Hi, I'd like you to start on a new product: a four-wheel robot base for ROS work, sold ready to map. The buyers are university labs and public research institutes. They buy by tender, so every figure we quote gets checked on delivery, and they'll repair it themselves with ordinary tools. Plan for 300 a year at a middle price.

It has to go through doors and into a van: at most 800 x 700 mm in plan, 600 mm high with the kit on, and the deck no higher than 300 mm. Two people lift it, so base and kit together should weigh 38.5 kg. It carries 50 kg straight on and in wide turns, and 30 kg when it turns on the spot, at 0.7 m/s or better. With 50 kg it climbs 15 degrees. With only the kit it climbs 25 degrees and an 80 mm step. It runs on 24 V, for four hours on a charge. Parked on a slope, it must stay put with the power off. The stop button has to halt it within half a metre, even fully loaded down 15 degrees, and the electronics should stay alive. Expect dust and splashes, but no immersion.

The mapping kit is already chosen: a 16-line lidar (100 mm across, 0.8 kg, sees 15 degrees up and down), a depth camera, a network camera, a router with two aerials, the lidar's interface box and a small computer. Lidar and cameras have 1/4-20 threads; most of the rest runs on 12 V. Labs swap instruments all the time, so they must be able to fix things almost anywhere on the deck, and a sensor that comes off must go back with the same heading. It also has to work with our 2.4 GHz handset.

**Design reasoning**

**What the ground asks of each wheel**

I expect the finished base and kit to come out nearer 44 kg than 38.5, so I size the drives for 44 kg. With 50 kg on top that is 94 kg, or 230 N on each of four wheels.

On 250 mm tyres, 15 degrees with 50 kg takes 94 x 9.81 x sin 15° x 0.125 / 4 = 7.5 N m per wheel, before rolling resistance. The kit alone on 25 degrees takes 5.7 N m. An 80 mm step puts 108 N on a lever of 117 mm, less the rear wheels' push of 86 N on 45 mm: about 9 N m.

Turning on the spot is the hardest case, and it depends on the layout.

**Four driven wheels that skid**

Two driven wheels and castors would be cheaper. But with half the weight on the driven pair, 25 degrees needs a friction of 2 x tan 25° = 0.93, and an 80 mm step stops any castor under 160 mm. Steering all four wheels would turn it on the spot too, but adds four joints and their drives. So all four wheels are driven, fixed and unsprung, and the base turns by skidding.

A short wheelbase and a wide track keep the scrubbing down: 390 and 532 mm. At a friction of 0.8 and with 30 kg aboard, each wheel needs 0.8 x 181 N x 195/330 x 0.125 m = 10.7 N m. With 50 kg it needs 13.6 N m. A drive rated at 12 N m therefore matches the brief's two payloads.

**Fitting four drives across 413 mm**

Wheel bearings and coupling leave 126 mm from the gearbox's outer face to the robot's middle. An in-line motor of this power is 120 mm long, which leaves no room for gear and encoder. I turn the motor along the body with a worm gearbox of 50:1.

The motor gives 0.41 N m at 7 A, and 0.41 x 50 x 0.6 = 12 N m at the wheel, with a peak of 20. At 60 rpm the base runs at 0.79 m/s. The worm wastes 40 % of the power. In return, its efficiency from rest is about 0.42. Below 0.5 a load can't drive it back, so the base should park on a slope without a brake.

The gear motor is bought in two hands, two of each. The encoder sits on the output shaft, so backlash in the gears stays out of the odometry: 1,600 counts a turn are 0.5 mm of travel each.

**Wheel loads into a thin shell**

A skidding tyre pushes sideways with up to 184 N, 125 mm below the axle. With the wheel's overhang that bends the 20 mm axle by 32 N m at the outer bearing: 32,000 / 785 mm³ = 41 MPa, or 122 with a bump factor of three. Doubled for the notch at the bearing's seat, that is 82 and 244, against about 250 for C45's fatigue and 300 for its yield. Two 6004 bearings stand 38 mm apart in a turned 6061 housing. The outer one is held both ways and the inner one floats.

The body is 1.5 mm steel, cut by laser, bent and welded. A wall that thin would flex under the housing, so a 4 mm doubler backs it, and the doubler's edge is welded to a channel that crosses the body. A jaw coupling rated at 21 N m joins axle and gearbox and takes their remaining misalignment.

**Wheels that come apart**

The tyre is a stock 4.10/3.50-4 with a tube. Its rim is two halves spun from 1.5 mm DC01 over one mandrel; at 2,400 halves a year press tools would be hard to pay off. Four studs hold the halves together and four M8 bolts hold the wheel to its hub, so a wheel comes off inflated.

The hubs are turned from 6061, since four in steel would weigh 1.3 kg more. Their flange is 12 mm thick, which gives the wheel bolts 1.5 diameters of thread in the softer metal. At the drive's peak of 20 N m the key presses on the hub with 2,000 N / 35 mm² = 57 MPa, a fifth of 6061-T6's yield of about 275.

**A deck for any instrument**

The deck is two 15 mm T-slot extrusions in 6063, each with four slots 45 mm apart. With 490 N in the middle of a 392 mm span, one plank sags about 0.25 mm. A 6 mm plate weighs about the same, sags ten times as much and needs a new hole for every instrument. A single profile 381 mm wide would need a very large press, so there are two. The rear plank laps over a gutter on the front one, which drains outside the walls.

The lidar's post is 160 mm long. The lowest beam then passes the aerials' tips by about 40 mm. Spring pins and dowels set each sensor's heading.

**Power, and a stop that needs none**

The pack is 24 V, 18 Ah, or 432 Wh. It lies low in the middle, between foam pads. The stop button opens the supply relay of each side, and each motor's own relay falls back onto a 12 ohm resistor. The motors then brake themselves with no power, while the logic runs on from a separate fuse. Friction brakes would add four parts that wear, for a job the worm already does at rest.

At full rating the drives lose 4 x (24 x 7 − 12 x 6.28) = 370 W. An 80 mm fan draws air through a filter under the nose and out under the tail; I estimate 26 K of warming. The drivers' heat goes into the side walls through 6 mm plates.

The motor and driver leads are 1.5 and 2.5 mm², the pack's 6 mm². Looms run through grommets and clips, and hang in a bight behind the control panel so that it lifts out with its leads on. No cable crosses a moving joint. The handset's receiver hangs its aerial behind an acrylic window in the nose, since steel would screen it.

**Building and opening it**

The shell is welded and powder-coated first. Each gear motor is built up with its mount and encoder on the bench, lowered in and screwed to the wall. The bearing cartridge then goes in from outside. Drivers, battery, electronics plate, panel, wheels and deck follow.

Wheels and bearing cartridges come off from outside, and the fan and filter drop out after four screws underneath. The battery is the awkward one: deck, kit and electronics plate must come off first. That keeps the pack low and shielded, but labs will have to replace it, so a quicker way to it must be found along with the larger one.

**Check against the brief**

- Plan size of 800 x 700 mm: met. The body and tyres take 726 x 617 mm; a cable loop behind the tail stays within 750.
- Height of 600 and 300 mm: met, 519 mm with the kit and 273 mm at the deck; the larger pack will raise both, to 546 and 300 mm at most.
- Mass of 38.5 kg: missed. My estimate is 43.0 kg, to be weighed. Shell and rims must change from steel to aluminium, which makes the welding dearer; whether that saves the 6.3 kg needed (43.0 + 1.8 for a larger pack − 38.5), with taller walls and with sheet thick enough for the wheels' side push, has to be worked out. Grips for the two people who lift it aren't in the model yet.
- Payload: 50 kg straight and 30 kg on the spot are within the drives' rating, with the load near the middle and a friction of 0.8; grippier floors are to be tested: above 0.9 a turn on the spot exceeds 12 N m, so its length must be limited. With 50 kg it must turn in wide arcs; how wide, to stay under 12 N m, has to be worked out. The kit fills most of the deck, so a bulky load needs it rearranged.
- Speed of 0.7 m/s: met, 0.79 m/s.
- Slopes: met on torque at 15 and 25 degrees, 7.5 and 5.7 N m against 12. The nose clears a ramp of up to about 30 degrees.
- 80 mm step: to be tested. The grille hangs 83.5 mm above the ground, and the tyres' squash takes part of that 3.5 mm. If it touches, the grille must be sunk into the floor.
- 24 V: met. Four hours: missed with the kit running (432 Wh / 150 W = 2.9 h); the base alone gets 4.3 h if it averages 100 W, a guess that is to be measured. The pack must grow to 30 Ah, which gives 4.8 h (30 Ah x 24 V / 150 W) and weighs 1.8 kg more (2.7 kg x 12/18). On the same footprint it would stand 123 mm tall instead of 74, too tall for the electronics plate above it, so plate and deck must rise; whether the 27 mm that the brief leaves are enough has to be worked out.
- Parking without power: to be tested on a slope; the worm's 0.42 from rest should hold it.
- Stop within 0.5 m: to be tested. I estimate 0.4 m with 50 kg down 15 degrees, with 15 to 18 N m in a front gearbox against its peak of 20. This depends on how the worm's friction rises as it slows, so the first unit goes on the slope early; if it fails, the resistors or gearboxes must change.
- Electronics alive after a stop: to be tested; the stop button leaves the logic's own supply on.
- Dust and splashes: gaskets, caps, filter and drains, to be tested. It is vented and has no IP number.
- Kit, free mounting and heading: threads and slots fit, and the 12 V converter gives 10 A for the kit's 4.1; the heading's repeatability is to be tested.
- Handset: the client must still name its radio protocol, which the receiver has to match; range to be tested.
- Repair with ordinary tools: met for wheels, wheel bearings, fan and panel. Bearings on their own would need circlip pliers and a press, so I sell the bearing cartridge complete as a spare, which goes in with hex keys and a spanner but costs a lab more than two bearings. The battery and the gear motors are slow to reach, under the electronics plate.
- Price: not costed. The two extrusion dies, for about 125 m of each profile a year, need a look.

The model that follows still has the 18 Ah pack and the steel shell and rims. Labs will check running time and mass on delivery, so it can't be released until both are put right.

design.py (build123d, millimetres) builds the pieces and their assembly, and ends with product, the parts list, where each made piece names the folder of its shop programs. Its other words: bodies: what moves as one, the first standing still; joins: how the copies of a body hold; joints: a tree, each at 0 in the pose drawn; holds_by: the pair that keeps a setting, or hand, or load; couples: gears, screws, belts and cables; rolls: how it runs on the floor; cables: drawn only; order: each copy with the way it comes from, and how far; show: about six seconds of the product at work; along: threaded on before the wire is fixed; carries: the load of its use; yearly: how many are made in a year; spec: the ratings, loads, sizes and flows of such a product; drives: what moves each axis; tools: tool points with their payload; unit: two parts of one bought reducer or screw. Part 1 of 3:

FILE: design.py
"""Four-wheel skid-steer ROS base with its mapping kit. The nose points to -x, the robot's left side to -y."""
import math
from itertools import pairwise

from build123d import *


def polar(d, angles):
    return [(d / 2 * math.cos(math.radians(a)), d / 2 * math.sin(math.radians(a))) for a in angles]


# Stance
LENGTH, WIDTH, HEIGHT = 726, 617, 273
WHEELBASE = 390
TYRE_D, TYRE_W = 250, 85
AXLE_Z = TYRE_D / 2
WHEEL_Y = (WIDTH - TYRE_W) / 2
CORNERS = {"front left": (-1, -1), "front right": (-1, 1), "rear right": (1, 1), "rear left": (1, -1)}
VALVE_ANGLES = (247, 120, 30, 342)
CLEAR = {3: 3.4, 4: 4.5, 5: 5.5, 6: 6.6, 8: 9}  # clearance holes
PITCH = {3: 0.5, 4: 0.7, 5: 0.8, 6: 1, 8: 1.25}
CORE = {3: 2.5, 5: 4.2, 6: 5, 8: 6.8}  # tap drills
LEAD_IN = 0.5
SLIP = 0.03  # comes off a shaft that slides into its bore

# Deck: two T-slot planks across the body. The rear one laps over a gutter on the front one's edge, which drains outside both side walls.
DECK_X, PLANK_W, PLANK_T, PLANK_WALL, PLANK_R = -160, 190, 15, 2, 0.8
DECK_SEAM = 1  # open, over the gutter
GUTTER_W, GUTTER_H, SHELF_W = 20, 7.5, 12  # the gutter's wall turns back as a shelf, which carries the seam's gasket
LAP_GAP, LAP_FOAM_T = 4, 6  # the deck screws squeeze that gasket by a third, wherever the planks lie in their holes' play
SEAM_PLUG_L = 24  # foam closes both ends of the gap behind the gutter, down to the deck's gasket
GUTTER_END = DECK_X + PLANK_W + GUTTER_W
DECK_END = DECK_X + 2 * PLANK_W + DECK_SEAM
DECK_MIDDLE = (DECK_X + DECK_END) / 2
SLOT_PITCH, SLOT_COUNT = 45, 4
SLOT_OPEN, SLOT_LIP, SLOT_W, SLOT_DEEP = 6.2, 3, 11.4, 9.2  # 6 mm T-slot for hammer nuts, which drop in anywhere and turn a quarter
HOLLOW_W, EDGE_HOLLOWS = 29, (12, 22)
PLANK_SLOTS = [(k + 0.5) * SLOT_PITCH for k in range(SLOT_COUNT)]
SLOTS = [DECK_X + s for s in PLANK_SLOTS] + [DECK_END - s for s in reversed(PLANK_SLOTS)]
DECK_SCREW_Y, DECK_ACCESS_D = 196, 10
DECK_SCREWS = [(SLOTS[k], side * DECK_SCREW_Y) for k in (0, 3, 4, 7) for side in (-1, 1)]
RIVET_NUTS = {4: (6, 9, 4, 11), 5: (7, 10, 4.5, 14.5)}  # closed ends: hole, head, and the depths between which the thread lies when set
RIVET_NUT_HT, GASKET_T = 1, 1.5  # the nuts' heads stop the foam's squeeze at a third

# Shell
SHEET, BEND_R, SEAM_GAP = 1.5, 2, 0.1
SIDE_Y, FLOOR_Z = 208, 85
TOP_Z = HEIGHT - PLANK_T - RIVET_NUT_HT
END_X, CORNER_X = LENGTH / 2, 275
NOSE_Y, NOSE_Z, BROW_X, BROW_Y = 80, 195, -222, 135
TAIL_Y, TAIL_Z, TAIL_X = 87, 190, 228
LEDGE, TONGUE = 26, 22  # the rim of the opening under the deck, at the sides and at the ends
TONGUE_LIP = 20  # turned down, it holds the tongue up against the gasket
WINDOW_Z, WINDOW_H, WINDOW_RUN = 130, 14, 110  # the slit runs this far along each corner facet
WINDOW_T, WINDOW_LAP, WINDOW_WEB = 2, 8, 8  # a web parts the slit in the middle
WALL_SCREW_X, WALL_SCREW_SPAN, WALL_SCREW_Z = 13, 76, 126
WALL_Y, FLOOR_TOP = SIDE_Y - SHEET, FLOOR_Z + SHEET  # inside faces
MEMBER_X, MEMBER_W, MEMBER_H = 125, 40, 30
DOUBLER_W, DOUBLER_UP, DOUBLER_T = WHEELBASE - 2 * MEMBER_X - MEMBER_W, 45, 4  # one edge meets the cross member, which takes the wheel's moment
MEMBER_TOP = FLOOR_TOP + MEMBER_H
CLINCH = {4: (5.4, 7.9), 5: (6.4, 8.7)}  # self-clinching nuts: shank and body

# Cooling: the fan draws air through the floor under the nose and drives it past the motors, out under the tail. The slots drain the tub too
# Grille, filter and fan are one cassette, which drops out under the nose on its lead once four screws are out; the deck and its kit stay on
FAN_X, FAN_SIDE, FAN_T, FAN_FLANGE, FAN_BORE, FAN_HUB, FAN_STRUT = -283, 80, 25, 4, 76.4, 35, 3
FAN_PITCH, FAN_HOLE, FAN_POST_D, FAN_STUD_L, FILTER_T = 71.5, 4.3, 8, 35, 2.5
FAN_HOLES = [(x * FAN_PITCH / 2, y * FAN_PITCH / 2) for x in (-1, 1) for y in (-1, 1)]
GRILLE, GRILLE_Z, INLET_OPENING = (104, 136), FLOOR_Z - SHEET, FAN_SIDE + 6  # the fan's lead passes beside it through the opening
GRILLE_HOLES = [(x * 16, y * 56) for x in (-1, 1) for y in (-1, 1)]  # the screws' heads stay behind the tyres' fronts, clear of a step's edge
VENT_W, VENT_PITCH, INLET_COUNT = 4, 6.5, 11
EXHAUST_X, EXHAUST_L, EXHAUST_PITCH, EXHAUST_COUNT = 275, 30, (40, 10), (2, 17)  # short slots and wide webs keep the floor stiff
DRAINS, DRAIN_D = [(0, -170), (0, 170)], 5  # between the cross members

# Wheel: 4 inch split rim, run at 1 bar. Four studs of its own hold it shut, so it comes off its hub inflated.
BEAD_D, RIM_W, RIM_D, RIM_T, RIM_R, RIM_LIP = 100, 55, 126, 1.5, 3, 5
BOLT_CIRCLE = 70
WHEEL_BOLTS = polar(BOLT_CIRCLE, (45, 135, 225, 315))
RIM_STUDS, RIM_STUD_L = polar(BOLT_CIRCLE, (0, 90, 180, 270)), 12  # their heads lie flush
VALVE_Z, VALVE_D, VALVE_HOLE, VALVE_R = 11, 8, 10, 39
CROWN_R, SHOULDER = 76, 32
TREAD_DEEP, TREAD_GROOVE, TREAD_GROOVES, TREAD_BLOCKS = 3.5, 3, (7, 20), 36
HUB_Y, HUB_L, HUB_FLANGE_D, HUB_FLANGE_T, HUB_BARREL_D = 246, 24, 86, 12, 36  # the flange gives the wheel bolts 1.5 diameters of thread in aluminium
HUB_PILOT_D, WASHER_T = 32, 5
WASHER_D = HUB_PILOT_D - 2  # it stays inside the pilot wherever it hangs on its bolt, so the wheel slides over it
HUB_HOLE_D = 12  # these clear the rim's nuts
HUB_FACE = WHEEL_Y - RIM_T - HUB_Y

# Axle, from the inside out; all _Y are distances from the robot's middle
AXLE_D, AXLE_TAIL_D, AXLE_COLLAR_D, AXLE_Y, AXLE_TAIL_L = 20, 14, 25, 156, 24
AXLE_L = HUB_Y + HUB_L - 1 - AXLE_Y
AXLE_THREAD_L = 20
BEARING_D, BEARING_W, BEARING_RING_D, BEARING_YS = 42, 12, 27, (184, 222)  # 6004
SHAFT_CLIP_T, SHAFT_GROOVE_D, SHAFT_GROOVE_W = 1.2, 19, 1.3  # DIN 471
BORE_CLIP_T, BORE_GROOVE_D, BORE_GROOVE_W = 1.75, 44.5, 1.85  # DIN 472
SEAL_SHAFT_D, SEAL_D, SEAL_W, SEAL_Y = 25, 37, 7, 236.5
SLEEVE_Y = BEARING_YS[1] + BEARING_W
KEY_L, KEYS = 20, {5: (3, 2.3), 6: (3.5, 2.8)}  # DIN 6885: keyway depths in shaft and hub
HUB_KEY_Y, TAIL_KEY_Y, OUTPUT_KEY_Y = 257.5, 168, 142
HOUSING_Y, HOUSING_L, HOUSING_D, HOUSING_LIP_D = 182, 63, 52, 30
SPIGOT_D, SPIGOT_PLAY = 50, 0.1
FLANGE_D, FLANGE_T, FLANGE_FLAT, FLANGE_PCD = 84, 8, 36, 70
FLANGE_BOLTS = polar(FLANGE_PCD, (45, 135, 225, 315))
COUPLING_Y, COUPLING_L, COUPLING_D, COUPLING_HUB, COUPLING_GAP = 130, 50, 40, 17, 1  # the jaw coupling takes 0.2 of offset and 1 degree
JAWS, JAW_ANGLE, JAW_ROOT_D, SPIDER_BORE = (30, 150, 270), 36, 24, 20
MOUNT_NECK_D, MOUNT_FOOT_T, MOUNT_HEAD_T, MOUNT_ACCESS_D = 56, 6, 12, 9.5
MOUNT_SEAT_D, MOUNT_SPIGOT_PLAY, MOUNT_SPIGOT_H = 55, 0.4, 3  # the mount hangs in the doubler by its spigot
MOUNT_SCREWS = polar(FLANGE_PCD, (0, 180))  # they keep the drive on the wall while its bearing housing is off, and their heads clock the housing

# Worm gear motor and encoder. The motor is bought in two hands, which sit on the diagonals: LH front left and rear right, RH front right and rear left
HANDS = {"LH": "left", "RH": "right"}  # the side on which the keyed shaft stands out, seen from the motor's end with the worm on top
GEAR_Y, GEAR_W, GEAR_L, GEAR_CENTRES, GEAR_RATIO = 101, 50, 82, 30, 50
GEAR_PILOT_D, GEAR_PILOT_H, GEAR_THREAD_L = 44, 3, 12
GEAR_BOLTS = polar(FLANGE_PCD, (20, 160, 200, 340))
MOUNT_Y = GEAR_Y + GEAR_W / 2
MOUNT_L = WALL_Y - DOUBLER_T - MOUNT_Y
MOTOR_D, MOTOR_X, MOTOR_L, MOTOR_SHAFT_D, MOTOR_TAG = 63, 49, 120, 8, 12
BRACKET_W, BRACKET_H, BRACKET_WALL, BRACKET_L, BRACKET_ACCESS_D = 80, 35, 2, 52, 9  # box tube
ENCODER_Y = GEAR_Y - GEAR_W / 2 - BRACKET_H
ENCODER_D, ENCODER_L, ENCODER_PILOT_D, ENCODER_SHAFT_L = 38, 35, 20, 15
ENCODER_SCREWS = polar(30, (90, 210, 330))
ENCODER_SHAFT_D, STUB_D, BEAM_D, BEAM_L, BEAM_GRIP = 6, 8, 19, 22, 6.5  # both shafts stop short of the coupling's cuts
BEAM_Y = ENCODER_Y + ENCODER_SHAFT_L - BEAM_GRIP
BEAM_SCREWS = [((ENCODER_SHAFT_D - SLIP) / 2, 3.5), ((STUB_D - SLIP) / 2, BEAM_L - 3.5)]  # where the tips of its set screws bear

# Battery and electronics
BATTERY = (196, 106, 74)
PAD, PAD_T, PAD_GAP = (36, 30), 4, 3  # foam pads on all six sides, squeezed by a quarter
BATTERY_Z = FLOOR_TOP + SHEET + PAD_GAP
STRAP_X, STRAP_Z, TRAY_LIP_Y = BATTERY[0] / 2 + PAD_GAP, BATTERY_Z + BATTERY[2] + PAD_GAP, BATTERY[1] / 2 + PAD_GAP  # inside faces
PAD_X, FLOOR_PAD_Y, LIP_PAD_Z, STRAP_PAD_X, STRAP_PAD_Z = 70, 32, 109, 77, 143
BATTERY_LEAD = (70, 28)
HANDLE, HANDLE_Y, WEBBING_T = (100, 20, 22), 28, 1.2  # a loop of webbing on each side of the strap
TRAY_W, TRAY_LIP, STRAP_W, STRAP_T = 100, 85, 30, 3  # the bright lips rise over the pack and shield it from the motors
PILLAR_Y, PILLAR_L = 40, 80
PILLARS = [(x * MEMBER_X, y * PILLAR_Y) for x in (-1, 1) for y in (-1, 1)]
PLATE, PLATE_X, PLATE_T = (320, 280), 20, 2
PLATE_WINDOW, PLATE_WINDOW_AT = (95, 66), (-72, 90)  # two windows lighten it, and let the fan's air up to the boards
PLATE_Z = MEMBER_TOP + SHEET + PILLAR_L
PLATE_TOP = PLATE_Z + PLATE_T
GROMMET_X, GROMMET = -4, (22, 18, 27, 2)  # hole, bore, and the flanges' diameter and thickness
BATTERY_GROMMET_X, BATTERY_GROMMET = 155, (35, 28, 42, 2.2)  # the pack's XT90 plug, 21 x 11 and 24 over its corners, passes it with its leads on
CLIPS = {"left driver": ((0, -128), 180), "right driver": ((0, 128), 0), "right loom": ((167, 35), 90), "left loom": ((167, -35), -90)}  # place and turn
CLIP_BORE, CLIP_W, CLIP_T, CLIP_RUN = 10, 10, 1.2, 26
CLIP_HEIGHT, CLIP_REACH = CLIP_BORE / 2 + CLIP_T, CLIP_BORE / 2 + 8  # of the bundle, and from it to the screw
STANDOFF_D, STANDOFF_L, BOARD_T, BOARD_MARGIN, BOARD_CORNER = 4.2, 8, 1.6, 5, 2
BOARD_Z = PLATE_Z + STANDOFF_L
CONTROL_AT, CONTROL_SIZE = (-70, 0), (100, 80)
CONTROL_PORTS = {"front left": (-44, -16), "front right": (-44, 16), "rear left": (44, -16), "rear right": (44, 16), "radio": (-44, 0), "pack": (44, 0),
                 "left driver": (-14, -34), "right driver": (-14, 34), "power": (20, 34), "serial": (24, -34)}
POWER_AT, POWER_SIZE, POWER_PROPS = (64, 0), (106, 126), [(-48, 0), (14, 0)]  # two more posts take the push on its heavy plugs
POWER_PORTS = {"battery": (40, 0), "left driver": (-40, -16), "right driver": (-40, 16), "left brake": (4.6, -34.6), "right brake": (4.6, 34.6), "control": (-33, 50),
               "12 V": (2, 56), "outlets": (27, 56), "switch": (45, 38), "charge": (45.5, -32), "stop": (33, -49), "5 V": (14, -52), "fan": (26, -57.5)}
DRIVE_FUSES, FUSE_PEG_D = [(22, -16), (22, 16)], 2.4
CONVERTERS = {12: ((75, 102), (60, 74, 32), 36), 5: ((75, -95), (46, 32, 18), 28)}  # place, body, and each ear's hole from the middle
EAR_T = 2
DRIVER_SIZE, DRIVER_Z, DRIVER_GAP = (124, 80), 145, 3
DRIVER_PORTS = {"motor a": (-36.5, 12), "motor b": (27.5, 12), "thermistor a": (-24, -35), "thermistor b": (24, -35), "supply": (0, 14), "signal": (0, -35), "brake": (0, 35)}
HEAT_PLATE, HEAT_PLATE_T, THERMAL_PAD, THERMAL_PAD_Y = (132, 88), 6, (104, 12, 4), -4
HEAT_PLATE_WINDOWS = [((104, 35), 20.5), ((60, 22), -27)]  # size and y: every pin that passes through the board stands in one
RECEIVER, RECEIVER_Z = (14, 46, 28), 152  # on the nose's wall, well off the floor
RECEIVER_X = SHEET + RECEIVER[0] / 2 - END_X

# Control panel on the tail's slope: x to the robot's right, y up the slope
PANEL, PANEL_T, PANEL_R, PANEL_DOWN = (224, 96), 2, 4, 56
PANEL_OPENING, PANEL_GASKET_INSIDE, PANEL_OPENING_R = (204, 58), (204, 66), 6
PANEL_SCREWS = [(x * 103, y * 41) for x in (-1, 0, 1) for y in (-1, 1)]  # the middle pair keeps the gasket squeezed
STOP_AT, STOP_HOLE, STOP_TRAVEL = (-82, -4), 22.3, 5
CHARGE_AT, SERIAL_AT, GX_HOLE = (-50, -16), (0, -14), 16.2  # GX16 sockets
OUTLETS, OUTLET_HOLE = [(-22, 18), (22, 18), (22, -14), (-22, -14)], 12.2  # barrel sockets: three for 12 V, one for 5 V
OUTLET_PINS = {12: 2.5, 5: 2.1}  # a 5 V plug doesn't enter a 12 V socket
GAUGE_AT = (53, 4)
SWITCH_AT, SWITCH_CUT, SWITCH_TILT = (83, 4), (28.5, 22), 8

# Kit on the deck
POST_D, SOCKET_BORE, SOCKET_D = 20, 20.2, 30
FOOT_D, FOOT_T, FOOT_H, FOOT_SPAN, FOOT_SET_Z, FOOT_BORE = 64, 5, 27, 46, 17, 16
LIDAR_AT, LIDAR_POST_L, LIDAR_POST_WALL = (SLOTS[1], 0), 160, 2
LIDAR_D, LIDAR_BASE_H, LIDAR_WINDOW_H, LIDAR_CAP_H, LIDAR_CROWN = 100, 18, 30, 10, 4
DISH_D, DISH_SOCKET, DISH_CONE_D, DISH_UNDER, DISH_SEAT, DISH_H, DISH_SET_Z = 112, 25, 42, 38, 44, 54, 8
DISH_SCREW_BORE = 12
POST_PIN_D, FOOT_PIN_Z, DISH_PIN_Z = 4, 12, 16  # spring pins along x clock each post in its sockets; the set screws take up the play
DOWEL_PLAY, DOWEL_ROOM = 0.05, 1  # in the hole that slips over a dowel, and over its end
LIDAR_DOWEL_HOLES, LIDAR_DOWEL = [(0, -44.45), (0, 44.45)], (4, 10)  # 3.5 inch apart, as in the base of a 16-line lidar
LIDAR_DOWEL_AT = LIDAR_DOWEL_HOLES[0]  # the screw centres the lidar, and one dowel clocks it
DISH_Z = HEIGHT + FOOT_T + LIDAR_POST_L - DISH_SOCKET
DEPTH_POST_AT, COLOUR_POST_AT, CAMERA_POST_L, CAMERA_THREAD_L = (SLOTS[1], 127), (SLOTS[2], -133), 70, 14
CAMERA_PLATE, CAMERA_PLATE_T, CAMERA_REACH, COUNTERSINK_D = (40, 32), 5, 18, 11.2
CAMERA_DOWEL, CAMERA_DOWEL_PROUD = (3, 8), 2.5  # one clocks the plate on its post, and one the camera on the plate
POST_DOWEL_X, CAMERA_DOWEL_Y = -6.8, 11
CAMERA_Z = HEIGHT + FOOT_T + CAMERA_POST_L + CAMERA_PLATE_T
TRIPOD_D, TRIPOD_L, TRIPOD_DEEP = 6.35, 9.5, 5.5  # 1/4-20 UNC to ISO 1222: the screw stands 4.5 proud
LIDAR_SCREW_L, LIDAR_THREAD_L = 12.7, 9
C_MOUNT_D, C_MOUNT_L, LENS_Z = 25.4, 4, 21  # 1 inch x 32
DEPTH_CAMERA, COLOUR_CAMERA = (25, 100, 25), (42, 32, 33)
ROUTER_AT, ROUTER, ROUTER_SHIFT = (SLOTS[3], 0), (70, 110, 25), 12
AERIAL_X, AERIAL_Y, AERIAL_L = 40, 42, 115
LIDAR_BOX_AT, LIDAR_BOX = (SLOTS[5], -75), (80, 86, 30)
COMPUTER_AT, COMPUTER = ((SLOTS[5] + SLOTS[6]) / 2, 92), (140, 140, 42)
EAR_REACH = 8
COIL_AT, COIL_R = (232, -104), 64
PLUGS, PLUG_L = {"network": ((11.7, 8.2, 14), (14, 11, 19)), "usb": ((12, 4.5, 9), (16, 8, 19))}, 25  # RJ45 and USB-A: nose and grip
BARREL_D, BARREL_NOSE, BARREL_L, PLUG_GRIP = 5.5, 9.5, 34, 0.04  # a socket's springs are drawn this much into the plug
FORWARD, REARWARD, LEFTWARD, UPWARD, DOWNWARD = (-1, 0, 0), (1, 0, 0), (0, -1, 0), (0, 0, 1), (0, 0, -1)
SOCKETS = {  # unit, kind of plug, place on the unit, and the way that it looks
    "camera": ("camera", "network", (7, 0, 18), REARWARD),
    "router to camera": ("router", "network", (30, -ROUTER[1] / 2, 16), LEFTWARD),
    "router to computer": ("router", "network", (ROUTER_SHIFT + ROUTER[0] / 2, 2, 13), REARWARD),
    "router supply": ("router", "barrel", (ROUTER_SHIFT + ROUTER[0] / 2, -14, 13), REARWARD),
    "box to computer": ("box", "network", (LIDAR_BOX[0] / 2, 14, 15), REARWARD),
    "box supply": ("box", "barrel", (LIDAR_BOX[0] / 2, 30, 15), REARWARD),
    **{f"computer {name}": ("computer", kind, (COMPUTER[0] / 2, y, 14), REARWARD) for name, kind, y in (
        ("supply", "barrel", -52), ("to router", "network", -30), ("to box", "network", -10), ("serial", "usb", 18), ("to depth camera", "usb", 42))},
}

UP, DOWN = (Align.CENTER, Align.CENTER, Align.MIN), (Align.CENTER, Align.CENTER, Align.MAX)
FLIP = Rot(180, 0, 0)


# ---------------------------------------------------------------- shared sketches

def bent_section(plane, points, thick, radius):
    """The section of a bent sheet whose middle runs through the points."""
    with BuildSketch(plane) as section:
        with BuildLine():
            FilletPolyline(*points, radius=radius + thick / 2)
        trace(line_width=thick)
    return section.sketch


def hat(half, height, reach, thick):
    """The middle line of a top-hat section that stands on 0: inside half width, inside height, and the reach of its feet."""
    right = [(half + thick / 2, height + thick / 2), (half + thick / 2, thick / 2), (reach, thick / 2)]
    return [(-x, y) for x, y in reversed(right)] + right


def half_section(*corners):
    """Half the section of a turned piece, from (diameter, z) or (diameter, z, chamfer) corners."""
    with BuildSketch(Plane.XZ) as section:
        with BuildLine():
            Polyline(*[(c[0] / 2, c[1]) for c in corners], close=True)
        make_face()
        for d, z, size in (c for c in corners if len(c) == 3):
            chamfer(section.vertices().sort_by_distance((d / 2, z))[0], size)
    return section.sketch


def keyway(shaft_d, key, z):
    """The floor of a closed keyway on the +x side of a shaft."""
    with BuildSketch(Plane.YZ.offset(shaft_d / 2 - KEYS[key][0])) as floor:
        with Locations((0, z)):
            SlotOverall(KEY_L, key, rotation=90)
    return floor.sketch


def shifted(at, places):
    return [(at[0] + x, at[1] + y) for x, y in places]


def board_holes(size, more=()):
    return [(x * (size[0] / 2 - BOARD_MARGIN), y * (size[1] / 2 - BOARD_MARGIN)) for x in (-1, 1) for y in (-1, 1)] + list(more)


def ears(size, xs=(0,)):
    """The screw holes beside a box that stands on the deck."""
    return [(x, side * (size[1] / 2 + EAR_REACH)) for x in xs for side in (-1, 1)]


# ---------------------------------------------------------------- shell

def through(a, b, c):
    """The plane of an outer face through three of its corners, looking away from the body's middle."""
    a, normal = Vector(a), (Vector(b) - Vector(a)).cross(Vector(c) - Vector(a))
    return Plane(a, z_dir=normal if normal.dot(a - Vector(0, 0, AXLE_Z)) > 0 else -normal)


def upright(a, b):
    return through((*a, FLOOR_Z), (*b, FLOOR_Z), (*b, TOP_Z))


SIDES = {"left": -1, "right": 1}
# The outer faces. At a welded seam the face that is listed first covers the other's edge.
FACETS = {
    "top": Plane.XY.offset(TOP_Z),
    "nose slope": through((BROW_X, BROW_Y, TOP_Z), (BROW_X, -BROW_Y, TOP_Z), (-END_X, 0, NOSE_Z)),
    "tail slope": through((TAIL_X, SIDE_Y, TOP_Z), (TAIL_X, -SIDE_Y, TOP_Z), (END_X, 0, TAIL_Z)),
    **{f"{n} cheek": through((DECK_X, s * SIDE_Y, TOP_Z), (BROW_X, s * BROW_Y, TOP_Z), (-END_X, s * NOSE_Y, NOSE_Z)) for n, s in SIDES.items()},
    "nose": upright((-END_X, -NOSE_Y), (-END_X, NOSE_Y)),
    "tail": upright((END_X, -TAIL_Y), (END_X, TAIL_Y)),
    **{f"{n} nose corner": upright((-END_X, s * NOSE_Y), (-CORNER_X, s * SIDE_Y)) for n, s in SIDES.items()},
    **{f"{n} tail corner": upright((END_X, s * TAIL_Y), (CORNER_X, s * SIDE_Y)) for n, s in SIDES.items()},
    **{f"{n} side": upright((-CORNER_X, s * SIDE_Y), (CORNER_X, s * SIDE_Y)) for n, s in SIDES.items()},
    "floor": Plane((0, 0, FLOOR_Z), z_dir=(0, 0, -1)),
}
TAIL_WAY = Vector(TAIL_X - END_X, 0, TOP_Z - TAIL_Z).normalized()
PANEL_SEAT = Plane(Vector(TAIL_X, 0, TOP_Z) - TAIL_WAY * PANEL_DOWN, x_dir=(0, 1, 0), z_dir=FACETS["tail slope"].z_dir)
PANEL_FACE = PANEL_SEAT.offset(RIVET_NUT_HT + PANEL_T)


def facet(name, bent, within=None):
    """The flat part of one outer face: it stops short of the bends toward the faces in bent, and of the faces that cover it."""
    plane, names = FACETS[name], list(FACETS)
    face = Face.make_rect(3 * LENGTH, 3 * LENGTH, plane)
    if within:
        (x0, x1), (y0, y1) = within
        face = Face.make_rect(x1 - x0, y1 - y0, Plane(((x0 + x1) / 2, (y0 + y1) / 2, TOP_Z)))
    for other, limit in FACETS.items():
        turn = math.radians(plane.z_dir.get_angle(limit.z_dir))
        if math.sin(turn) > 0.01:
            covered = SHEET * math.sin(turn) + SEAM_GAP if names.index(other) < names.index(name) else 0
            back = (BEND_R + SHEET) * math.tan(turn / 2) if other in bent else covered
            face = face.split(limit.offset(-back * math.sin(turn)), keep=Keep.BOTTOM)
    return face


def bend(first, second):
    """Section, axis and angle of the bend that joins two facets."""
    normal, outer = first.normal_at(), BEND_R + SHEET
    way = normal.cross(second.normal_at()).normalized()
    centre = Plane(first).offset(-outer).intersect(Plane(second).offset(-outer)).position
    spans = [sorted((Vector(v) - centre).dot(way) for v in f.vertices() if (Vector(v) - centre).cross(way).length < outer + 0.001) for f in (first, second)]
    start, end = (centre + way * s for s in (max(s[0] for s in spans), min(s[-1] for s in spans)))
    section = Face(Wire.make_polygon([start + normal * BEND_R, start + normal * outer, end + normal * outer, end + normal * BEND_R]))
    return section, Axis(centre, way), normal.get_angle(second.normal_at())


def folded(faces, bends):
    """One blank of shell sheet: its facets, and the bends between the pairs given."""
    with BuildPart() as blank:
        for face in faces:
            extrude(face, amount=-SHEET)
        for first, second in bends:
            revolve(*bend(first, second))
    return blank.part


def axle_plane(corner, y=0):
    """Across one axle, y from the robot's middle: z looks outward and y up."""
    along, side = corner
    return Plane((along * WHEELBASE / 2, side * y, AXLE_Z), x_dir=(-side, 0, 0), z_dir=(0, side, 0))


def axle_holes(plane, bore):
    with BuildSketch(plane) as holes:
        Circle(bore / 2)
        with Locations(*FLANGE_BOLTS):
            Circle(CLEAR[6] / 2)
        with Locations(*MOUNT_SCREWS):
            Circle(CLEAR[5] / 2)
    return holes.sketch


def floor_holes():
    with BuildSketch(Plane.XY.offset(FLOOR_Z)) as holes:
        with Locations((FAN_X, 0)):
            RectangleRounded(INLET_OPENING, INLET_OPENING, 6)
        with Locations((EXHAUST_X, 0)), GridLocations(*EXHAUST_PITCH, *EXHAUST_COUNT):
            SlotOverall(EXHAUST_L, VENT_W)
        for places, d in ((shifted((FAN_X, 0), GRILLE_HOLES), CLINCH[4][0]), (DRAINS, DRAIN_D)):
            with Locations(*places):
                Circle(d / 2)
    return holes.sketch


def make_tub():
    floor = facet("floor", ["left side", "right side"])
    walls = [facet(f"{n} side", ["floor", "top"]) for n in SIDES]
    ledges = [facet("top", [f"{n} side"], ((DECK_X + 4, DECK_END), sorted((s * (SIDE_Y - LEDGE), s * SIDE_Y)))) for n, s in SIDES.items()]
    with BuildPart() as tub:
        add(folded([floor, *walls, *ledges], [*((floor, wall) for wall in walls), *zip(walls, ledges)]))
        for corner in CORNERS.values():
            extrude(axle_holes(axle_plane(corner, SIDE_Y), SPIGOT_D + 0.5), amount=-SHEET, mode=Mode.SUBTRACT)
        extrude(floor_holes(), amount=SHEET, mode=Mode.SUBTRACT)
        with BuildSketch(Plane.XZ):  # screws of the drivers' heat plates
            with Locations((WALL_SCREW_X, WALL_SCREW_Z)), GridLocations(WALL_SCREW_SPAN, 0, 2, 1):
                Circle(CLEAR[5] / 2)
        extrude(amount=SIDE_Y, both=True, mode=Mode.SUBTRACT)
        with BuildSketch(FACETS["top"]):
            with Locations(*DECK_SCREWS):
                Circle(RIVET_NUTS[5][0] / 2)
        extrude(amount=-SHEET, mode=Mode.SUBTRACT)
    return tub.part


def end_wall(end):
    middle = facet(end, [f"{n} {end} corner" for n in SIDES])
    corners = [facet(f"{n} {end} corner", [end]) for n in SIDES]
    return folded([middle, *corners], [(middle, corner) for corner in corners])


def nose_line(inset, run):
    """The nose in plan, inset from its outer face, to run along each corner facet."""
    way = Vector(END_X - CORNER_X, SIDE_Y - NOSE_Y).normalized()
    knee = Vector(inset - END_X, NOSE_Y - inset * math.tan(math.asin(way.X) / 2))
    tip = Vector(-END_X, NOSE_Y) + way * run + Vector(way.Y, -way.X) * inset
    return [(tip.X, -tip.Y), (knee.X, -knee.Y), (knee.X, knee.Y), (tip.X, tip.Y)]


def make_nose_wall():
    with BuildPart() as wall:
        add(end_wall("nose"))
        with BuildSketch(Plane.XY.offset(WINDOW_Z)):  # the radio's window
            add(bent_section(Plane.XY, nose_line(SHEET / 2, WINDOW_RUN), 2 * SHEET, BEND_R))
            Rectangle(2 * LENGTH, WINDOW_WEB, mode=Mode.SUBTRACT)
        extrude(amount=WINDOW_H / 2, both=True, mode=Mode.SUBTRACT)
    return wall.part


def make_tail_wall():
    return end_wall("tail")


def tongue_lip(x, looks):
    """The flat of the lip at one end of the opening; looks is the sign of x toward the opening."""
    high = TONGUE_LIP - BEND_R - SHEET
    return Face.make_rect(2 * (SIDE_Y - LEDGE - SEAM_GAP), high, Plane((x, 0, TOP_Z - TONGUE_LIP + high / 2), x_dir=(0, 1, 0), z_dir=(looks, 0, 0)))


def make_nose_hood():
    slope = facet("nose slope", ["top", "left cheek", "right cheek"])
    brow = facet("top", ["nose slope"], ((-END_X, DECK_X + TONGUE - BEND_R - SHEET), (-SIDE_Y, SIDE_Y)))
    lip = tongue_lip(DECK_X + TONGUE, 1)
    cheeks = [facet(f"{n} cheek", ["nose slope"]) for n in SIDES]
    with BuildPart() as hood:
        add(folded([slope, brow, lip, *cheeks], [(brow, lip), *[(slope, face) for face in (brow, *cheeks)]]))
        with BuildSketch(FACETS["top"]):  # the tongue under the deck lies between the tub's ledges
            with Locations((DECK_X + 4 + LEDGE - SEAM_GAP, 0)), GridLocations(0, 2 * SIDE_Y, 1, 2):
                Rectangle(2 * LEDGE, 2 * (LEDGE + SEAM_GAP))
        extrude(amount=-SHEET, mode=Mode.SUBTRACT)
    return hood.part


def make_tail_hood():
    slope = facet("tail slope", ["top"])
    flat = facet("top", ["tail slope"], ((DECK_END - TONGUE + BEND_R + SHEET, END_X), (-SIDE_Y, SIDE_Y)))
    lip = tongue_lip(DECK_END - TONGUE, -1)
    with BuildPart() as hood:
        add(folded([slope, flat, lip], [(slope, flat), (flat, lip)]))
        with BuildSketch(FACETS["top"]):  # the tongue under the deck lies between the tub's ledges
            with Locations((DECK_END - LEDGE + SEAM_GAP, 0)), GridLocations(0, 2 * SIDE_Y, 1, 2):
                Rectangle(2 * LEDGE, 2 * (LEDGE + SEAM_GAP))
        extrude(amount=-SHEET, mode=Mode.SUBTRACT)
        with BuildSketch(PANEL_SEAT):
            RectangleRounded(*PANEL_OPENING, PANEL_OPENING_R)
            with Locations(*PANEL_SCREWS):
                Circle(RIVET_NUTS[4][0] / 2)
        extrude(amount=-SHEET, mode=Mode.SUBTRACT)
    return hood.part


def make_window():
    with BuildPart() as window:
        strip = bent_section(Plane.XY, nose_line(SHEET + WINDOW_T / 2, WINDOW_RUN + WINDOW_LAP), WINDOW_T, 2 * WINDOW_T)
        extrude(strip, amount=WINDOW_H / 2 + WINDOW_LAP, both=True)
    return window.part


def make_doubler():
    with BuildPart() as doubler:
        with BuildSketch():
            with Locations((0, (DOUBLER_UP - FLANGE_FLAT) / 2)):
                RectangleRounded(DOUBLER_W, DOUBLER_UP + FLANGE_FLAT, 6)
        extrude(amount=DOUBLER_T)
        extrude(axle_holes(Plane.XY, MOUNT_SEAT_D), amount=DOUBLER_T, mode=Mode.SUBTRACT)
    return doubler.part


def make_cross_member():
    x, z, half = (MEMBER_W - SHEET) / 2, MEMBER_H - SHEET / 2, WALL_Y - SEAM_GAP
    with BuildPart() as member:
        extrude(bent_section(Plane.XZ, [(-x, 0), (-x, z), (x, z), (x, 0)], SHEET, BEND_R), amount=half, both=True)
        chamfer(member.edges().filter_by(Axis.X).group_by(Axis.Z)[0], 2 * BEND_R)  # clears the tub's bends
        with Locations((0, 0, MEMBER_H)), GridLocations(0, PILLAR_Y, 1, 3):
            Hole(CLINCH[5][0] / 2)
    return member.part


# ---------------------------------------------------------------- deck

def plank_section(joint, edge_hollows):
    """From the deck's end at x = 0 to the corners of the joint, which are listed from the underside up. An edge hollow is its middle and its width."""
    with BuildSketch(Plane.XZ) as section:
        with BuildLine():
            Polyline((0, 0), *joint, (PLANK_W, PLANK_T), (0, PLANK_T), close=True)
        make_face()
        fillet(section.vertices(), PLANK_R)
        with Locations(*[(s, PLANK_T) for s in PLANK_SLOTS]):
            Rectangle(SLOT_OPEN, 2 * SLOT_DEEP, mode=Mode.SUBTRACT)
            with Locations((0, -(SLOT_LIP + SLOT_DEEP) / 2)):
                RectangleRounded(SLOT_W, SLOT_DEEP - SLOT_LIP, 0.4, mode=Mode.SUBTRACT)
        with Locations(*[(s + SLOT_PITCH / 2, PLANK_T / 2) for s in PLANK_SLOTS[:-1]]):
            RectangleRounded(HOLLOW_W, PLANK_T - 2 * PLANK_WALL, 3, mode=Mode.SUBTRACT)
        for x, width in ((PLANK_WALL + EDGE_HOLLOWS[0] / 2, EDGE_HOLLOWS[0]), *edge_hollows):
            with Locations((x, PLANK_T / 2)):
                RectangleRounded(width, PLANK_T - 2 * PLANK_WALL, 3, mode=Mode.SUBTRACT)
    return section.sketch


PLANK_HOLES = [(s, side * DECK_SCREW_Y) for s in (PLANK_SLOTS[0], PLANK_SLOTS[-1]) for side in (-1, 1)]


def drilled_plank(joint, edge_hollows=()):
    with BuildPart() as plank:
        extrude(plank_section(joint, edge_hollows), amount=SIDE_Y, both=True)
        with Locations(*[(x, y, PLANK_T) for x, y in PLANK_HOLES]):
            CounterBoreHole(CLEAR[5] / 2, DECK_ACCESS_D / 2, SLOT_LIP + 1)  # the head drops through the lips onto the slot's floor
    return plank.part


def make_deck_plank():
    """The front plank carries the gutter."""
    back, under = PLANK_W + GUTTER_W, GUTTER_H - PLANK_WALL
    gutter = [(back, 0), (back, GUTTER_H), (back - SHELF_W, GUTTER_H), (back - SHELF_W, under), (back - PLANK_WALL, under), (back - PLANK_WALL, PLANK_WALL), (PLANK_W, PLANK_WALL)]
    return drilled_plank(gutter, [(PLANK_W - PLANK_WALL - EDGE_HOLLOWS[1] / 2, EDGE_HOLLOWS[1])])


def make_lap_plank():
    """The rear plank's lip lies over the gutter and presses on its gasket."""
    root, under = DECK_END - GUTTER_END - LAP_GAP, GUTTER_H + LAP_GAP
    return drilled_plank([(root, 0), (root, under), (PLANK_W, under)])


def make_deck_gasket():
    with BuildPart() as gasket:
        with BuildSketch():
            with Locations((DECK_MIDDLE, 0)):
                RectangleRounded(DECK_END - DECK_X - 8, 2 * (SIDE_Y - BEND_R - SHEET), 4)
                RectangleRounded(DECK_END - DECK_X - 2 * (TONGUE - 2), 2 * (SIDE_Y - LEDGE + 1), 4, mode=Mode.SUBTRACT)
            with Locations(*DECK_SCREWS):
                Circle(RIVET_NUTS[5][1] / 2 + 0.5, mode=Mode.SUBTRACT)
        extrude(amount=GASKET_T)
    return gasket.part


def make_seam_gasket():
    return rounded_plate((SHELF_W, 2 * SIDE_Y), LAP_FOAM_T, 1)


def make_seam_plug():
    return rounded_plate((GUTTER_H + LAP_GAP, SEAM_PLUG_L), LAP_FOAM_T, 0.5)


def make_panel_gasket():
    with BuildPart() as gasket:
        with BuildSketch():
            RectangleRounded(*PANEL, PANEL_R)
            RectangleRounded(*PANEL_GASKET_INSIDE, PANEL_OPENING_R, mode=Mode.SUBTRACT)
            with Locations(*PANEL_SCREWS):
                Circle(RIVET_NUTS[4][1] / 2 + 0.5, mode=Mode.SUBTRACT)
        extrude(amount=GASKET_T)
    return gasket.part


def make_control_panel():
    with BuildPart() as panel:
        with BuildSketch():
            RectangleRounded(*PANEL, PANEL_R)
            for places, d in ((PANEL_SCREWS, CLEAR[4]), ([STOP_AT], STOP_HOLE), ([CHARGE_AT, SERIAL_AT, GAUGE_AT], GX_HOLE), (OUTLETS, OUTLET_HOLE)):
                with Locations(*places):
                    Circle(d / 2, mode=Mode.SUBTRACT)
            with Locations(SWITCH_AT):
                Rectangle(*SWITCH_CUT, rotation=90, mode=Mode.SUBTRACT)
        extrude(amount=PANEL_T)
    return panel.part


# ---------------------------------------------------------------- wheel

def rim_line():
    """The middle of the rim's sheet: disc, bead seat, flange and lip."""
    seat, flange = (BEAD_D - RIM_T) / 2, (RIM_W + RIM_T) / 2
    return [(HUB_PILOT_D / 2 + 0.2, RIM_T / 2), (seat, RIM_T / 2), (seat, flange), ((RIM_D - RIM_T) / 2 - RIM_LIP, flange), ((RIM_D - RIM_T) / 2, flange + RIM_LIP)]


def rim_shell(stud_hole):
    with BuildPart() as rim:
        revolve(bent_section(Plane.XZ, rim_line(), RIM_T, RIM_R), Axis.Z)
        with Locations(*WHEEL_BOLTS):
            Hole(CLEAR[8] / 2)
        with Locations(*RIM_STUDS):
            Hole(stud_hole / 2)
    return rim.part


def make_rim_half():
    """The outer half carries the studs and passes the valve."""
    with BuildPart() as rim:
        add(rim_shell(5))
        with BuildSketch(Plane.YZ):
            with Locations((0, VALVE_Z)):
                Circle(VALVE_HOLE / 2)
        extrude(amount=BEAD_D / 2, mode=Mode.SUBTRACT)
    return rim.part


def make_inner_rim_half():
    return rim_shell(CLEAR[5])


def air_section(inset=0):
    """The room inside the tyre."""
    seat, crown = BEAD_D / 2 + inset, TYRE_D / 2 - 8 - inset
    flank = [(seat, 16 - inset), (seat + 14, 25 - inset), (90, TYRE_W / 2 - 5.5 - inset), (crown - 8, 29 - inset)]
    with BuildSketch(Plane.XZ) as air:
        with BuildLine():
            Spline(*flank, (crown, 0), *[(r, -z) for r, z in reversed(flank)])
            Line(flank[0], (seat, -flank[0][1]))
        make_face()
    return air.sketch


def tread_section(start, end, deep):
    """The section of a cut in the tread, between two places across the tyre."""
    centre = TYRE_D / 2 - CROWN_R
    with BuildSketch(Plane.XZ) as tread:
        with Locations((centre, 0)):
            Circle(CROWN_R + 2)
            Circle(CROWN_R - deep, mode=Mode.SUBTRACT)
        with Locations((TYRE_D / 2, (start + end) / 2)):
            Rectangle(CROWN_R, abs(end - start), mode=Mode.INTERSECT)
    return tread.sketch


def make_tyre():
    seat, (inner, outer), pitch = BEAD_D / 2, TREAD_GROOVES, 360 / TREAD_BLOCKS
    shoulder = (TYRE_D / 2 - CROWN_R + math.sqrt(CROWN_R**2 - SHOULDER**2), SHOULDER)
    with BuildPart() as block:  # one pitch of the tread
        with BuildSketch(Plane.XZ):
            with BuildLine():
                FilletPolyline((seat, 0), (seat, RIM_W / 2), (seat + 10, RIM_W / 2), radius=RIM_R)
                Spline((seat + 10, RIM_W / 2), (72, 38), (90, TYRE_W / 2), (108, 39.5), shoulder)
                mirror(about=Plane.XZ)
                ThreePointArc(shoulder, (TYRE_D / 2, 0), (shoulder[0], -SHOULDER))
            make_face()
            add(air_section(), mode=Mode.SUBTRACT)
            for z in (-outer, -inner, inner, outer):
                add(tread_section(z - TREAD_GROOVE / 2, z + TREAD_GROOVE / 2, TREAD_DEEP), mode=Mode.SUBTRACT)
        revolve(axis=Axis.Z, revolution_arc=pitch)
        for k, (start, end) in enumerate([(-TYRE_W / 2, -outer), (-outer, -inner), (inner, outer), (outer, TYRE_W / 2)]):
            notch = revolve(tread_section(start + 0.2, end - 0.2, TREAD_DEEP - 0.5), Axis.Z, 2, mode=Mode.PRIVATE)
            add(notch.rotate(Axis.Z, 1 + k % 2 * pitch / 2), mode=Mode.SUBTRACT)  # staggered blocks
    skin = block.faces() - block.faces().filter_by(GeomType.PLANE).sort_by(SortBy.AREA)[-2:]
    with BuildPart() as tyre:
        add(Solid(Shell([face.rotate(Axis.Z, k * pitch) for k in range(TREAD_BLOCKS) for face in skin])))
    return tyre.part


def make_inner_tube():
    with BuildPart() as tube:
        revolve(air_section(0.1), Axis.Z)
        with BuildLine(Plane.XZ) as valve:
            FilletPolyline((BEAD_D / 2 + 1, VALVE_Z), (VALVE_R, VALVE_Z), (VALVE_R, RIM_W / 2 + 2), radius=5)
        with BuildSketch(Plane(valve.line @ 0, z_dir=valve.line % 0)):
            Circle(VALVE_D / 2)
        sweep()
        revolve(air_section(1.5), Axis.Z, mode=Mode.SUBTRACT)
    return tube.part


def make_hub():
    back = HUB_FACE - HUB_FLANGE_T
    with BuildPart() as hub:
        revolve(half_section((AXLE_D, 0, LEAD_IN), (HUB_BARREL_D, 0, LEAD_IN), (HUB_BARREL_D, back), (HUB_FLANGE_D, back, LEAD_IN), (HUB_FLANGE_D, HUB_FACE, LEAD_IN),
                             (HUB_PILOT_D, HUB_FACE), (HUB_PILOT_D, HUB_L, LEAD_IN), (AXLE_D, HUB_L, LEAD_IN)), Axis.Z)
        with BuildSketch():
            Rectangle(AXLE_D / 2 + KEYS[6][1], 6, align=(Align.MIN, Align.CENTER))
            with Locations(*WHEEL_BOLTS):
                Circle(8 / 2)  # M8
            with Locations(*RIM_STUDS):
                Circle(HUB_HOLE_D / 2)
        extrude(amount=HUB_L, mode=Mode.SUBTRACT)
    return hub.part


def make_hub_washer():
    with BuildPart() as washer:
        with BuildSketch():
            Circle(WASHER_D / 2)
            Circle(CLEAR[8] / 2, mode=Mode.SUBTRACT)
        extrude(amount=WASHER_T)
    return washer.part


# ---------------------------------------------------------------- axle and drive

AXLE_SEAT_D = AXLE_D + 0.01  # k6
AXLE_COLLAR = (BEARING_YS[0] + BEARING_W - AXLE_Y, BEARING_YS[1] - AXLE_Y)
AXLE_GROOVE = (BEARING_YS[0] - SHAFT_GROOVE_W - AXLE_Y, BEARING_YS[0] - AXLE_Y)


def make_axle():
    tail, nose, seat_end = AXLE_TAIL_D - SLIP, AXLE_D - SLIP, SLEEVE_Y - AXLE_Y
    with BuildPart() as axle:
        revolve(half_section((0, 0), (tail, 0, 1), (tail, AXLE_TAIL_L), (AXLE_SEAT_D, AXLE_TAIL_L, LEAD_IN),
                             (AXLE_SEAT_D, AXLE_GROOVE[0]), (SHAFT_GROOVE_D, AXLE_GROOVE[0]), (SHAFT_GROOVE_D, AXLE_GROOVE[1]), (AXLE_SEAT_D, AXLE_GROOVE[1]),
                             (AXLE_SEAT_D, AXLE_COLLAR[0]), (AXLE_COLLAR_D, AXLE_COLLAR[0], 0.3), (AXLE_COLLAR_D, AXLE_COLLAR[1], 0.3), (AXLE_SEAT_D, AXLE_COLLAR[1]),
                             (AXLE_SEAT_D, seat_end), (nose, seat_end), (nose, AXLE_L, LEAD_IN), (0, AXLE_L)), Axis.Z)
        extrude(keyway(AXLE_TAIL_D, 5, TAIL_KEY_Y - AXLE_Y), amount=5, mode=Mode.SUBTRACT)
        extrude(keyway(AXLE_D, 6, HUB_KEY_Y - AXLE_Y), amount=6, mode=Mode.SUBTRACT)
        revolve(tapped_hole(8, AXLE_THREAD_L, AXLE_L), Axis.Z, mode=Mode.SUBTRACT)
    return axle.part


def tapped_hole(d, depth, top):
    """Half the section of a blind thread, whose core is drilled three pitches deeper."""
    core, floor = CORE[d], top - depth - 3 * PITCH[d]
    return half_section((0, top), (d, top), (d, top - depth), (core, top - depth), (core, floor), (0, floor - 0.3 * core))


def make_seal_sleeve():
    length = HUB_Y - SLEEVE_Y
    with BuildPart() as sleeve:
        revolve(half_section((AXLE_D, 0, 0.3), (SEAL_SHAFT_D, 0, 0.3), (SEAL_SHAFT_D, length, LEAD_IN), (AXLE_D, length, 0.3)), Axis.Z)
    return sleeve.part


def flange_flat():
    """What is milled off a round flange to clear the floor."""
    with BuildSketch() as flat:
        with Locations((0, -FLANGE_FLAT)):
            Rectangle(FLANGE_D, FLANGE_D, align=(Align.CENTER, Align.MAX))
    return flat.sketch


HOUSING_FLANGE = SIDE_Y - HOUSING_Y
HOUSING_GROOVE = (BEARING_YS[1] - BORE_GROOVE_W - HOUSING_Y, BEARING_YS[1] - HOUSING_Y)
HOUSING_SEATS = (SLEEVE_Y - HOUSING_Y, SEAL_Y + SEAL_W - HOUSING_Y)  # the shoulders of the outer bearing and of the seal


def make_bearing_housing():
    spigot, front = SPIGOT_D - SPIGOT_PLAY, HOUSING_FLANGE + FLANGE_T
    with BuildPart() as housing:
        revolve(half_section((BEARING_D, 0, LEAD_IN), (spigot, 0, 1), (spigot, HOUSING_FLANGE), (FLANGE_D, HOUSING_FLANGE, LEAD_IN), (FLANGE_D, front, LEAD_IN),
                             (HOUSING_D, front), (HOUSING_D, HOUSING_L, 1), (HOUSING_LIP_D, HOUSING_L), (HOUSING_LIP_D, HOUSING_SEATS[1]),
                             (SEAL_D, HOUSING_SEATS[1]), (SEAL_D, HOUSING_SEATS[0], LEAD_IN), (BEARING_D, HOUSING_SEATS[0]), (BEARING_D, HOUSING_GROOVE[1]),
                             (BORE_GROOVE_D, HOUSING_GROOVE[1]), (BORE_GROOVE_D, HOUSING_GROOVE[0]), (BEARING_D, HOUSING_GROOVE[0])), Axis.Z)
        with Locations(*FLANGE_BOLTS):
            Hole(CLEAR[6] / 2)
        with Locations(*MOUNT_SCREWS):
            Hole(MOUNT_ACCESS_D / 2)
        extrude(flange_flat(), amount=HOUSING_L, mode=Mode.SUBTRACT)
    return housing.part


def make_motor_mount():
    head, spigot, end = MOUNT_L - MOUNT_HEAD_T, MOUNT_SEAT_D - MOUNT_SPIGOT_PLAY, MOUNT_L + MOUNT_SPIGOT_H
    with BuildPart() as mount:
        revolve(half_section((GEAR_PILOT_D, 0, LEAD_IN), (FLANGE_D, 0, LEAD_IN), (FLANGE_D, MOUNT_FOOT_T), (MOUNT_NECK_D, MOUNT_FOOT_T), (MOUNT_NECK_D, head), (FLANGE_D, head),
                             (FLANGE_D, MOUNT_L, LEAD_IN), (spigot, MOUNT_L), (spigot, end, LEAD_IN), (SPIGOT_D, end, LEAD_IN), (SPIGOT_D, MOUNT_FOOT_T),
                             (GEAR_PILOT_D, MOUNT_FOOT_T)), Axis.Z)
        with Locations((0, 0, MOUNT_L)):
            with Locations(*GEAR_BOLTS):  # the gearbox's screws and their key pass the head flange
                CounterBoreHole(CLEAR[5] / 2, MOUNT_ACCESS_D / 2, MOUNT_HEAD_T)
            with Locations(*FLANGE_BOLTS):
                Hole(6 / 2, MOUNT_HEAD_T)  # M6
            with Locations(*MOUNT_SCREWS):
                Hole(5 / 2, MOUNT_HEAD_T)  # M5
        extrude(flange_flat(), amount=MOUNT_L, mode=Mode.SUBTRACT)
    return mount.part

def jaw_section(angles):
    with BuildSketch() as jaws:
        for angle in angles:
            Polygon((0, 0), *polar(2 * COUPLING_D, (angle - JAW_ANGLE / 2, angle + JAW_ANGLE / 2)), align=None)
        Circle(COUPLING_D / 2, mode=Mode.INTERSECT)
        Circle(JAW_ROOT_D / 2, mode=Mode.SUBTRACT)
    return jaws.sketch


def make_coupling():
    """One hub of the jaw coupling; the other is the same, turned over."""
    with BuildPart() as hub:
        revolve(half_section((AXLE_TAIL_D, 0, LEAD_IN), (COUPLING_D, 0, LEAD_IN), (COUPLING_D, COUPLING_HUB), (AXLE_TAIL_D, COUPLING_HUB)), Axis.Z)
        extrude(jaw_section(JAWS).moved(Pos(0, 0, COUPLING_HUB)), amount=COUPLING_L - 2 * (COUPLING_HUB + COUPLING_GAP))
        chamfer(hub.edges().group_by(Axis.Z)[-1].filter_by(GeomType.LINE), 1)
        with BuildSketch():
            Rectangle(AXLE_TAIL_D / 2 + KEYS[5][1], 5, align=(Align.MIN, Align.CENTER))
        extrude(amount=COUPLING_HUB, mode=Mode.SUBTRACT)
        extrude(set_screw_hole(COUPLING_HUB / 2), amount=COUPLING_D, mode=Mode.SUBTRACT)
    return hub.part


def make_spider():
    with BuildPart() as spider:  # without the pips that keep it off the hubs' faces
        with BuildSketch():
            Circle(COUPLING_D / 2)
            Circle(SPIDER_BORE / 2, mode=Mode.SUBTRACT)
            add(jaw_section([*JAWS, *(-angle for angle in JAWS)]), mode=Mode.SUBTRACT)
        extrude(amount=COUPLING_L / 2 - COUPLING_HUB - COUPLING_GAP, both=True)
    return spider.part


BRACKET_SCREWS = GEAR_BOLTS[1::2]


def make_encoder_bracket():
    """Its two bores lie in line: one sits on the gearbox's pilot, and one takes the encoder's."""
    with BuildPart() as bracket:
        with BuildSketch(Plane.XZ):
            with Locations((0, BRACKET_H / 2)):
                Rectangle(BRACKET_W, BRACKET_H)
                Rectangle(BRACKET_W - 2 * BRACKET_WALL, BRACKET_H - 2 * BRACKET_WALL, mode=Mode.SUBTRACT)
        extrude(amount=BRACKET_L / 2, both=True)
        Cylinder(GEAR_PILOT_D / 2, BRACKET_WALL, align=UP, mode=Mode.SUBTRACT)
        with Locations((0, 0, BRACKET_H)):
            Hole(ENCODER_PILOT_D / 2, BRACKET_WALL)
            with Locations(*ENCODER_SCREWS):
                Hole(CLEAR[3] / 2, BRACKET_WALL)
            with Locations(*BRACKET_SCREWS):
                CounterBoreHole(CLEAR[5] / 2, BRACKET_ACCESS_D / 2, BRACKET_WALL)
    return bracket.part


# The gear motor is one bought unit; the teeth of its worm and wheel aren't drawn
WORM_D, JOURNAL_D, ARMATURE_D, ARMATURE, COMMUTATOR = 10, 17, 40, (16, 81), (85, 99)


def make_gearbox_case():
    with BuildPart() as case:
        with BuildSketch() as side:
            with Locations((0, (GEAR_CENTRES - FLANGE_FLAT) / 2)):
                Rectangle(GEAR_L, GEAR_CENTRES + FLANGE_FLAT)
            fillet(side.vertices().group_by(Axis.Y)[0], 16)
        extrude(amount=GEAR_W / 2, both=True)
        Cylinder((GEAR_PILOT_D - SLIP) / 2, GEAR_W + 2 * GEAR_PILOT_H)
        chamfer(case.edges().group_by(Axis.Z)[0] + case.edges().group_by(Axis.Z)[-1], LEAD_IN)
        with Locations(Plane((MOTOR_X, GEAR_CENTRES, 0), z_dir=(1, 0, 0))):
            Cylinder(19, MOTOR_X + GEAR_L / 2, align=DOWN)  # worm barrel
            Cylinder(MOTOR_D / 2, 6, align=DOWN)  # motor flange
            Cylinder(MOTOR_SHAFT_D / 2 + 0.05, MOTOR_X + GEAR_L / 2 - 4, align=DOWN, mode=Mode.SUBTRACT)
            with Locations((0, 0, -MOTOR_X)):
                Cylinder(WORM_D, 56, mode=Mode.SUBTRACT)
        Cylinder(GEAR_CENTRES - 2, 23, mode=Mode.SUBTRACT)  # the wheel's grease chamber
        Hole(JOURNAL_D / 2 + 0.05)
        with Locations(*[(x, y, face * GEAR_W / 2) for x, y in GEAR_BOLTS for face in (-1, 1)]):
            Cylinder(5 / 2, 2 * GEAR_THREAD_L, mode=Mode.SUBTRACT)  # M5
    return case.part


def make_gearbox_output():
    wheel, shaft, shoulder, back = 2 * GEAR_CENTRES - WORM_D - 0.4, AXLE_TAIL_D - SLIP, COUPLING_Y - GEAR_Y, -GEAR_W / 2 - GEAR_PILOT_H
    tip, stub = shoulder + AXLE_TAIL_L, BEAM_Y + BEAM_L - BEAM_GRIP - GEAR_Y
    with BuildPart() as output:
        revolve(half_section((0, stub), (STUB_D - SLIP, stub, LEAD_IN), (STUB_D - SLIP, back), (JOURNAL_D, back), (JOURNAL_D, -11.4), (26, -11.4), (26, -7), (wheel, -7, 1),
                             (wheel, 7, 1), (26, 7), (26, 11.4), (JOURNAL_D, 11.4), (JOURNAL_D, shoulder), (shaft, shoulder), (shaft, tip, LEAD_IN), (0, tip)), Axis.Z)
        extrude(keyway(AXLE_TAIL_D, 5, OUTPUT_KEY_Y - GEAR_Y), amount=5, mode=Mode.SUBTRACT)
    return output.part


def make_motor_stator():
    with BuildPart() as stator:
        bore = MOTOR_SHAFT_D + 0.1
        revolve(half_section((bore, 0), (MOTOR_D, 0), (MOTOR_D, MOTOR_L, 3), (0, MOTOR_L), (0, MOTOR_L - 4), (bore, MOTOR_L - 4), (bore, MOTOR_L - 12),
                             (MOTOR_D - 6, MOTOR_L - 12), (MOTOR_D - 6, 8), (bore, 8)), Axis.Z)
        with BuildSketch(Plane.XY.offset(ARMATURE[0])):  # two magnets
            Circle(MOTOR_D / 2 - 2)
            Circle(ARMATURE_D / 2 + 0.7, mode=Mode.SUBTRACT)
            Rectangle(MOTOR_D, 16, mode=Mode.SUBTRACT)
        extrude(amount=ARMATURE[1] - ARMATURE[0])
        with Locations((0, 0, sum(COMMUTATOR) / 2)), PolarLocations(10.1, 2):  # brushes
            Box(19, 7, 10, align=(Align.MIN, Align.CENTER, Align.CENTER))
        with Locations((0, 0, MOTOR_L)), GridLocations(0, 2 * MOTOR_TAG, 1, 2):  # terminals
            Cylinder(3, 3, align=UP)
    return stator.part


def make_motor_rotor():
    shaft, start, end = MOTOR_SHAFT_D, 5 - MOTOR_X - GEAR_L / 2, MOTOR_L - 5
    with BuildPart() as rotor:
        revolve(half_section((0, start), (shaft, start), (shaft, -MOTOR_X - 15), (WORM_D, -MOTOR_X - 15), (WORM_D, 15 - MOTOR_X), (shaft, 15 - MOTOR_X),
                             (shaft, ARMATURE[0]), (ARMATURE_D, ARMATURE[0], 3), (ARMATURE_D, ARMATURE[1], 3), (shaft, ARMATURE[1]),
                             (shaft, COMMUTATOR[0]), (20, COMMUTATOR[0]), (20, COMMUTATOR[1]), (shaft, COMMUTATOR[1]), (shaft, end), (0, end)), Axis.Z)
    return rotor.part


def make_encoder_body():
    with BuildPart() as body:
        Cylinder(ENCODER_D / 2, ENCODER_L, align=DOWN)
        fillet(body.edges().group_by(Axis.Z)[0], 2)
        Cylinder((ENCODER_PILOT_D - SLIP) / 2, 5, align=UP)
        chamfer(body.edges().group_by(Axis.Z)[-1], LEAD_IN)
        Cylinder(ENCODER_SHAFT_D / 2 + 0.03, 24, mode=Mode.SUBTRACT)
        with Locations(*ENCODER_SCREWS):
            Hole(3 / 2, 6)  # M3
        with Locations(Plane((0, ENCODER_D / 2, 8 - ENCODER_L), z_dir=(0, 1, 0))):
            Cylinder(4, 10)  # cable outlet
    return body.part


def make_encoder_shaft():
    with BuildPart() as shaft:
        revolve(half_section((0, -11.5), (ENCODER_SHAFT_D - SLIP, -11.5), (ENCODER_SHAFT_D - SLIP, ENCODER_SHAFT_L, LEAD_IN), (0, ENCODER_SHAFT_L)), Axis.Z)
    return shaft.part


def make_beam_coupling():
    with BuildPart() as coupling:
        revolve(half_section((ENCODER_SHAFT_D, 0), (BEAM_D, 0, LEAD_IN), (BEAM_D, BEAM_L, LEAD_IN), (STUB_D, BEAM_L), (STUB_D, BEAM_L / 2 - 1), (ENCODER_SHAFT_D, BEAM_L / 2 - 1)), Axis.Z)
        for k in range(4):  # the helical cut, drawn as slits
            with Locations(((-1) ** k * BEAM_D / 4, 0, 8 + 2 * k)):
                Box(BEAM_D, 2 * BEAM_D, 0.6, mode=Mode.SUBTRACT)
        with BuildSketch(Plane.XZ):
            with Locations(*[(0, z) for _, z in BEAM_SCREWS]):
                Circle(4 / 2)  # M4
        extrude(amount=-BEAM_D, mode=Mode.SUBTRACT)
    return coupling.part
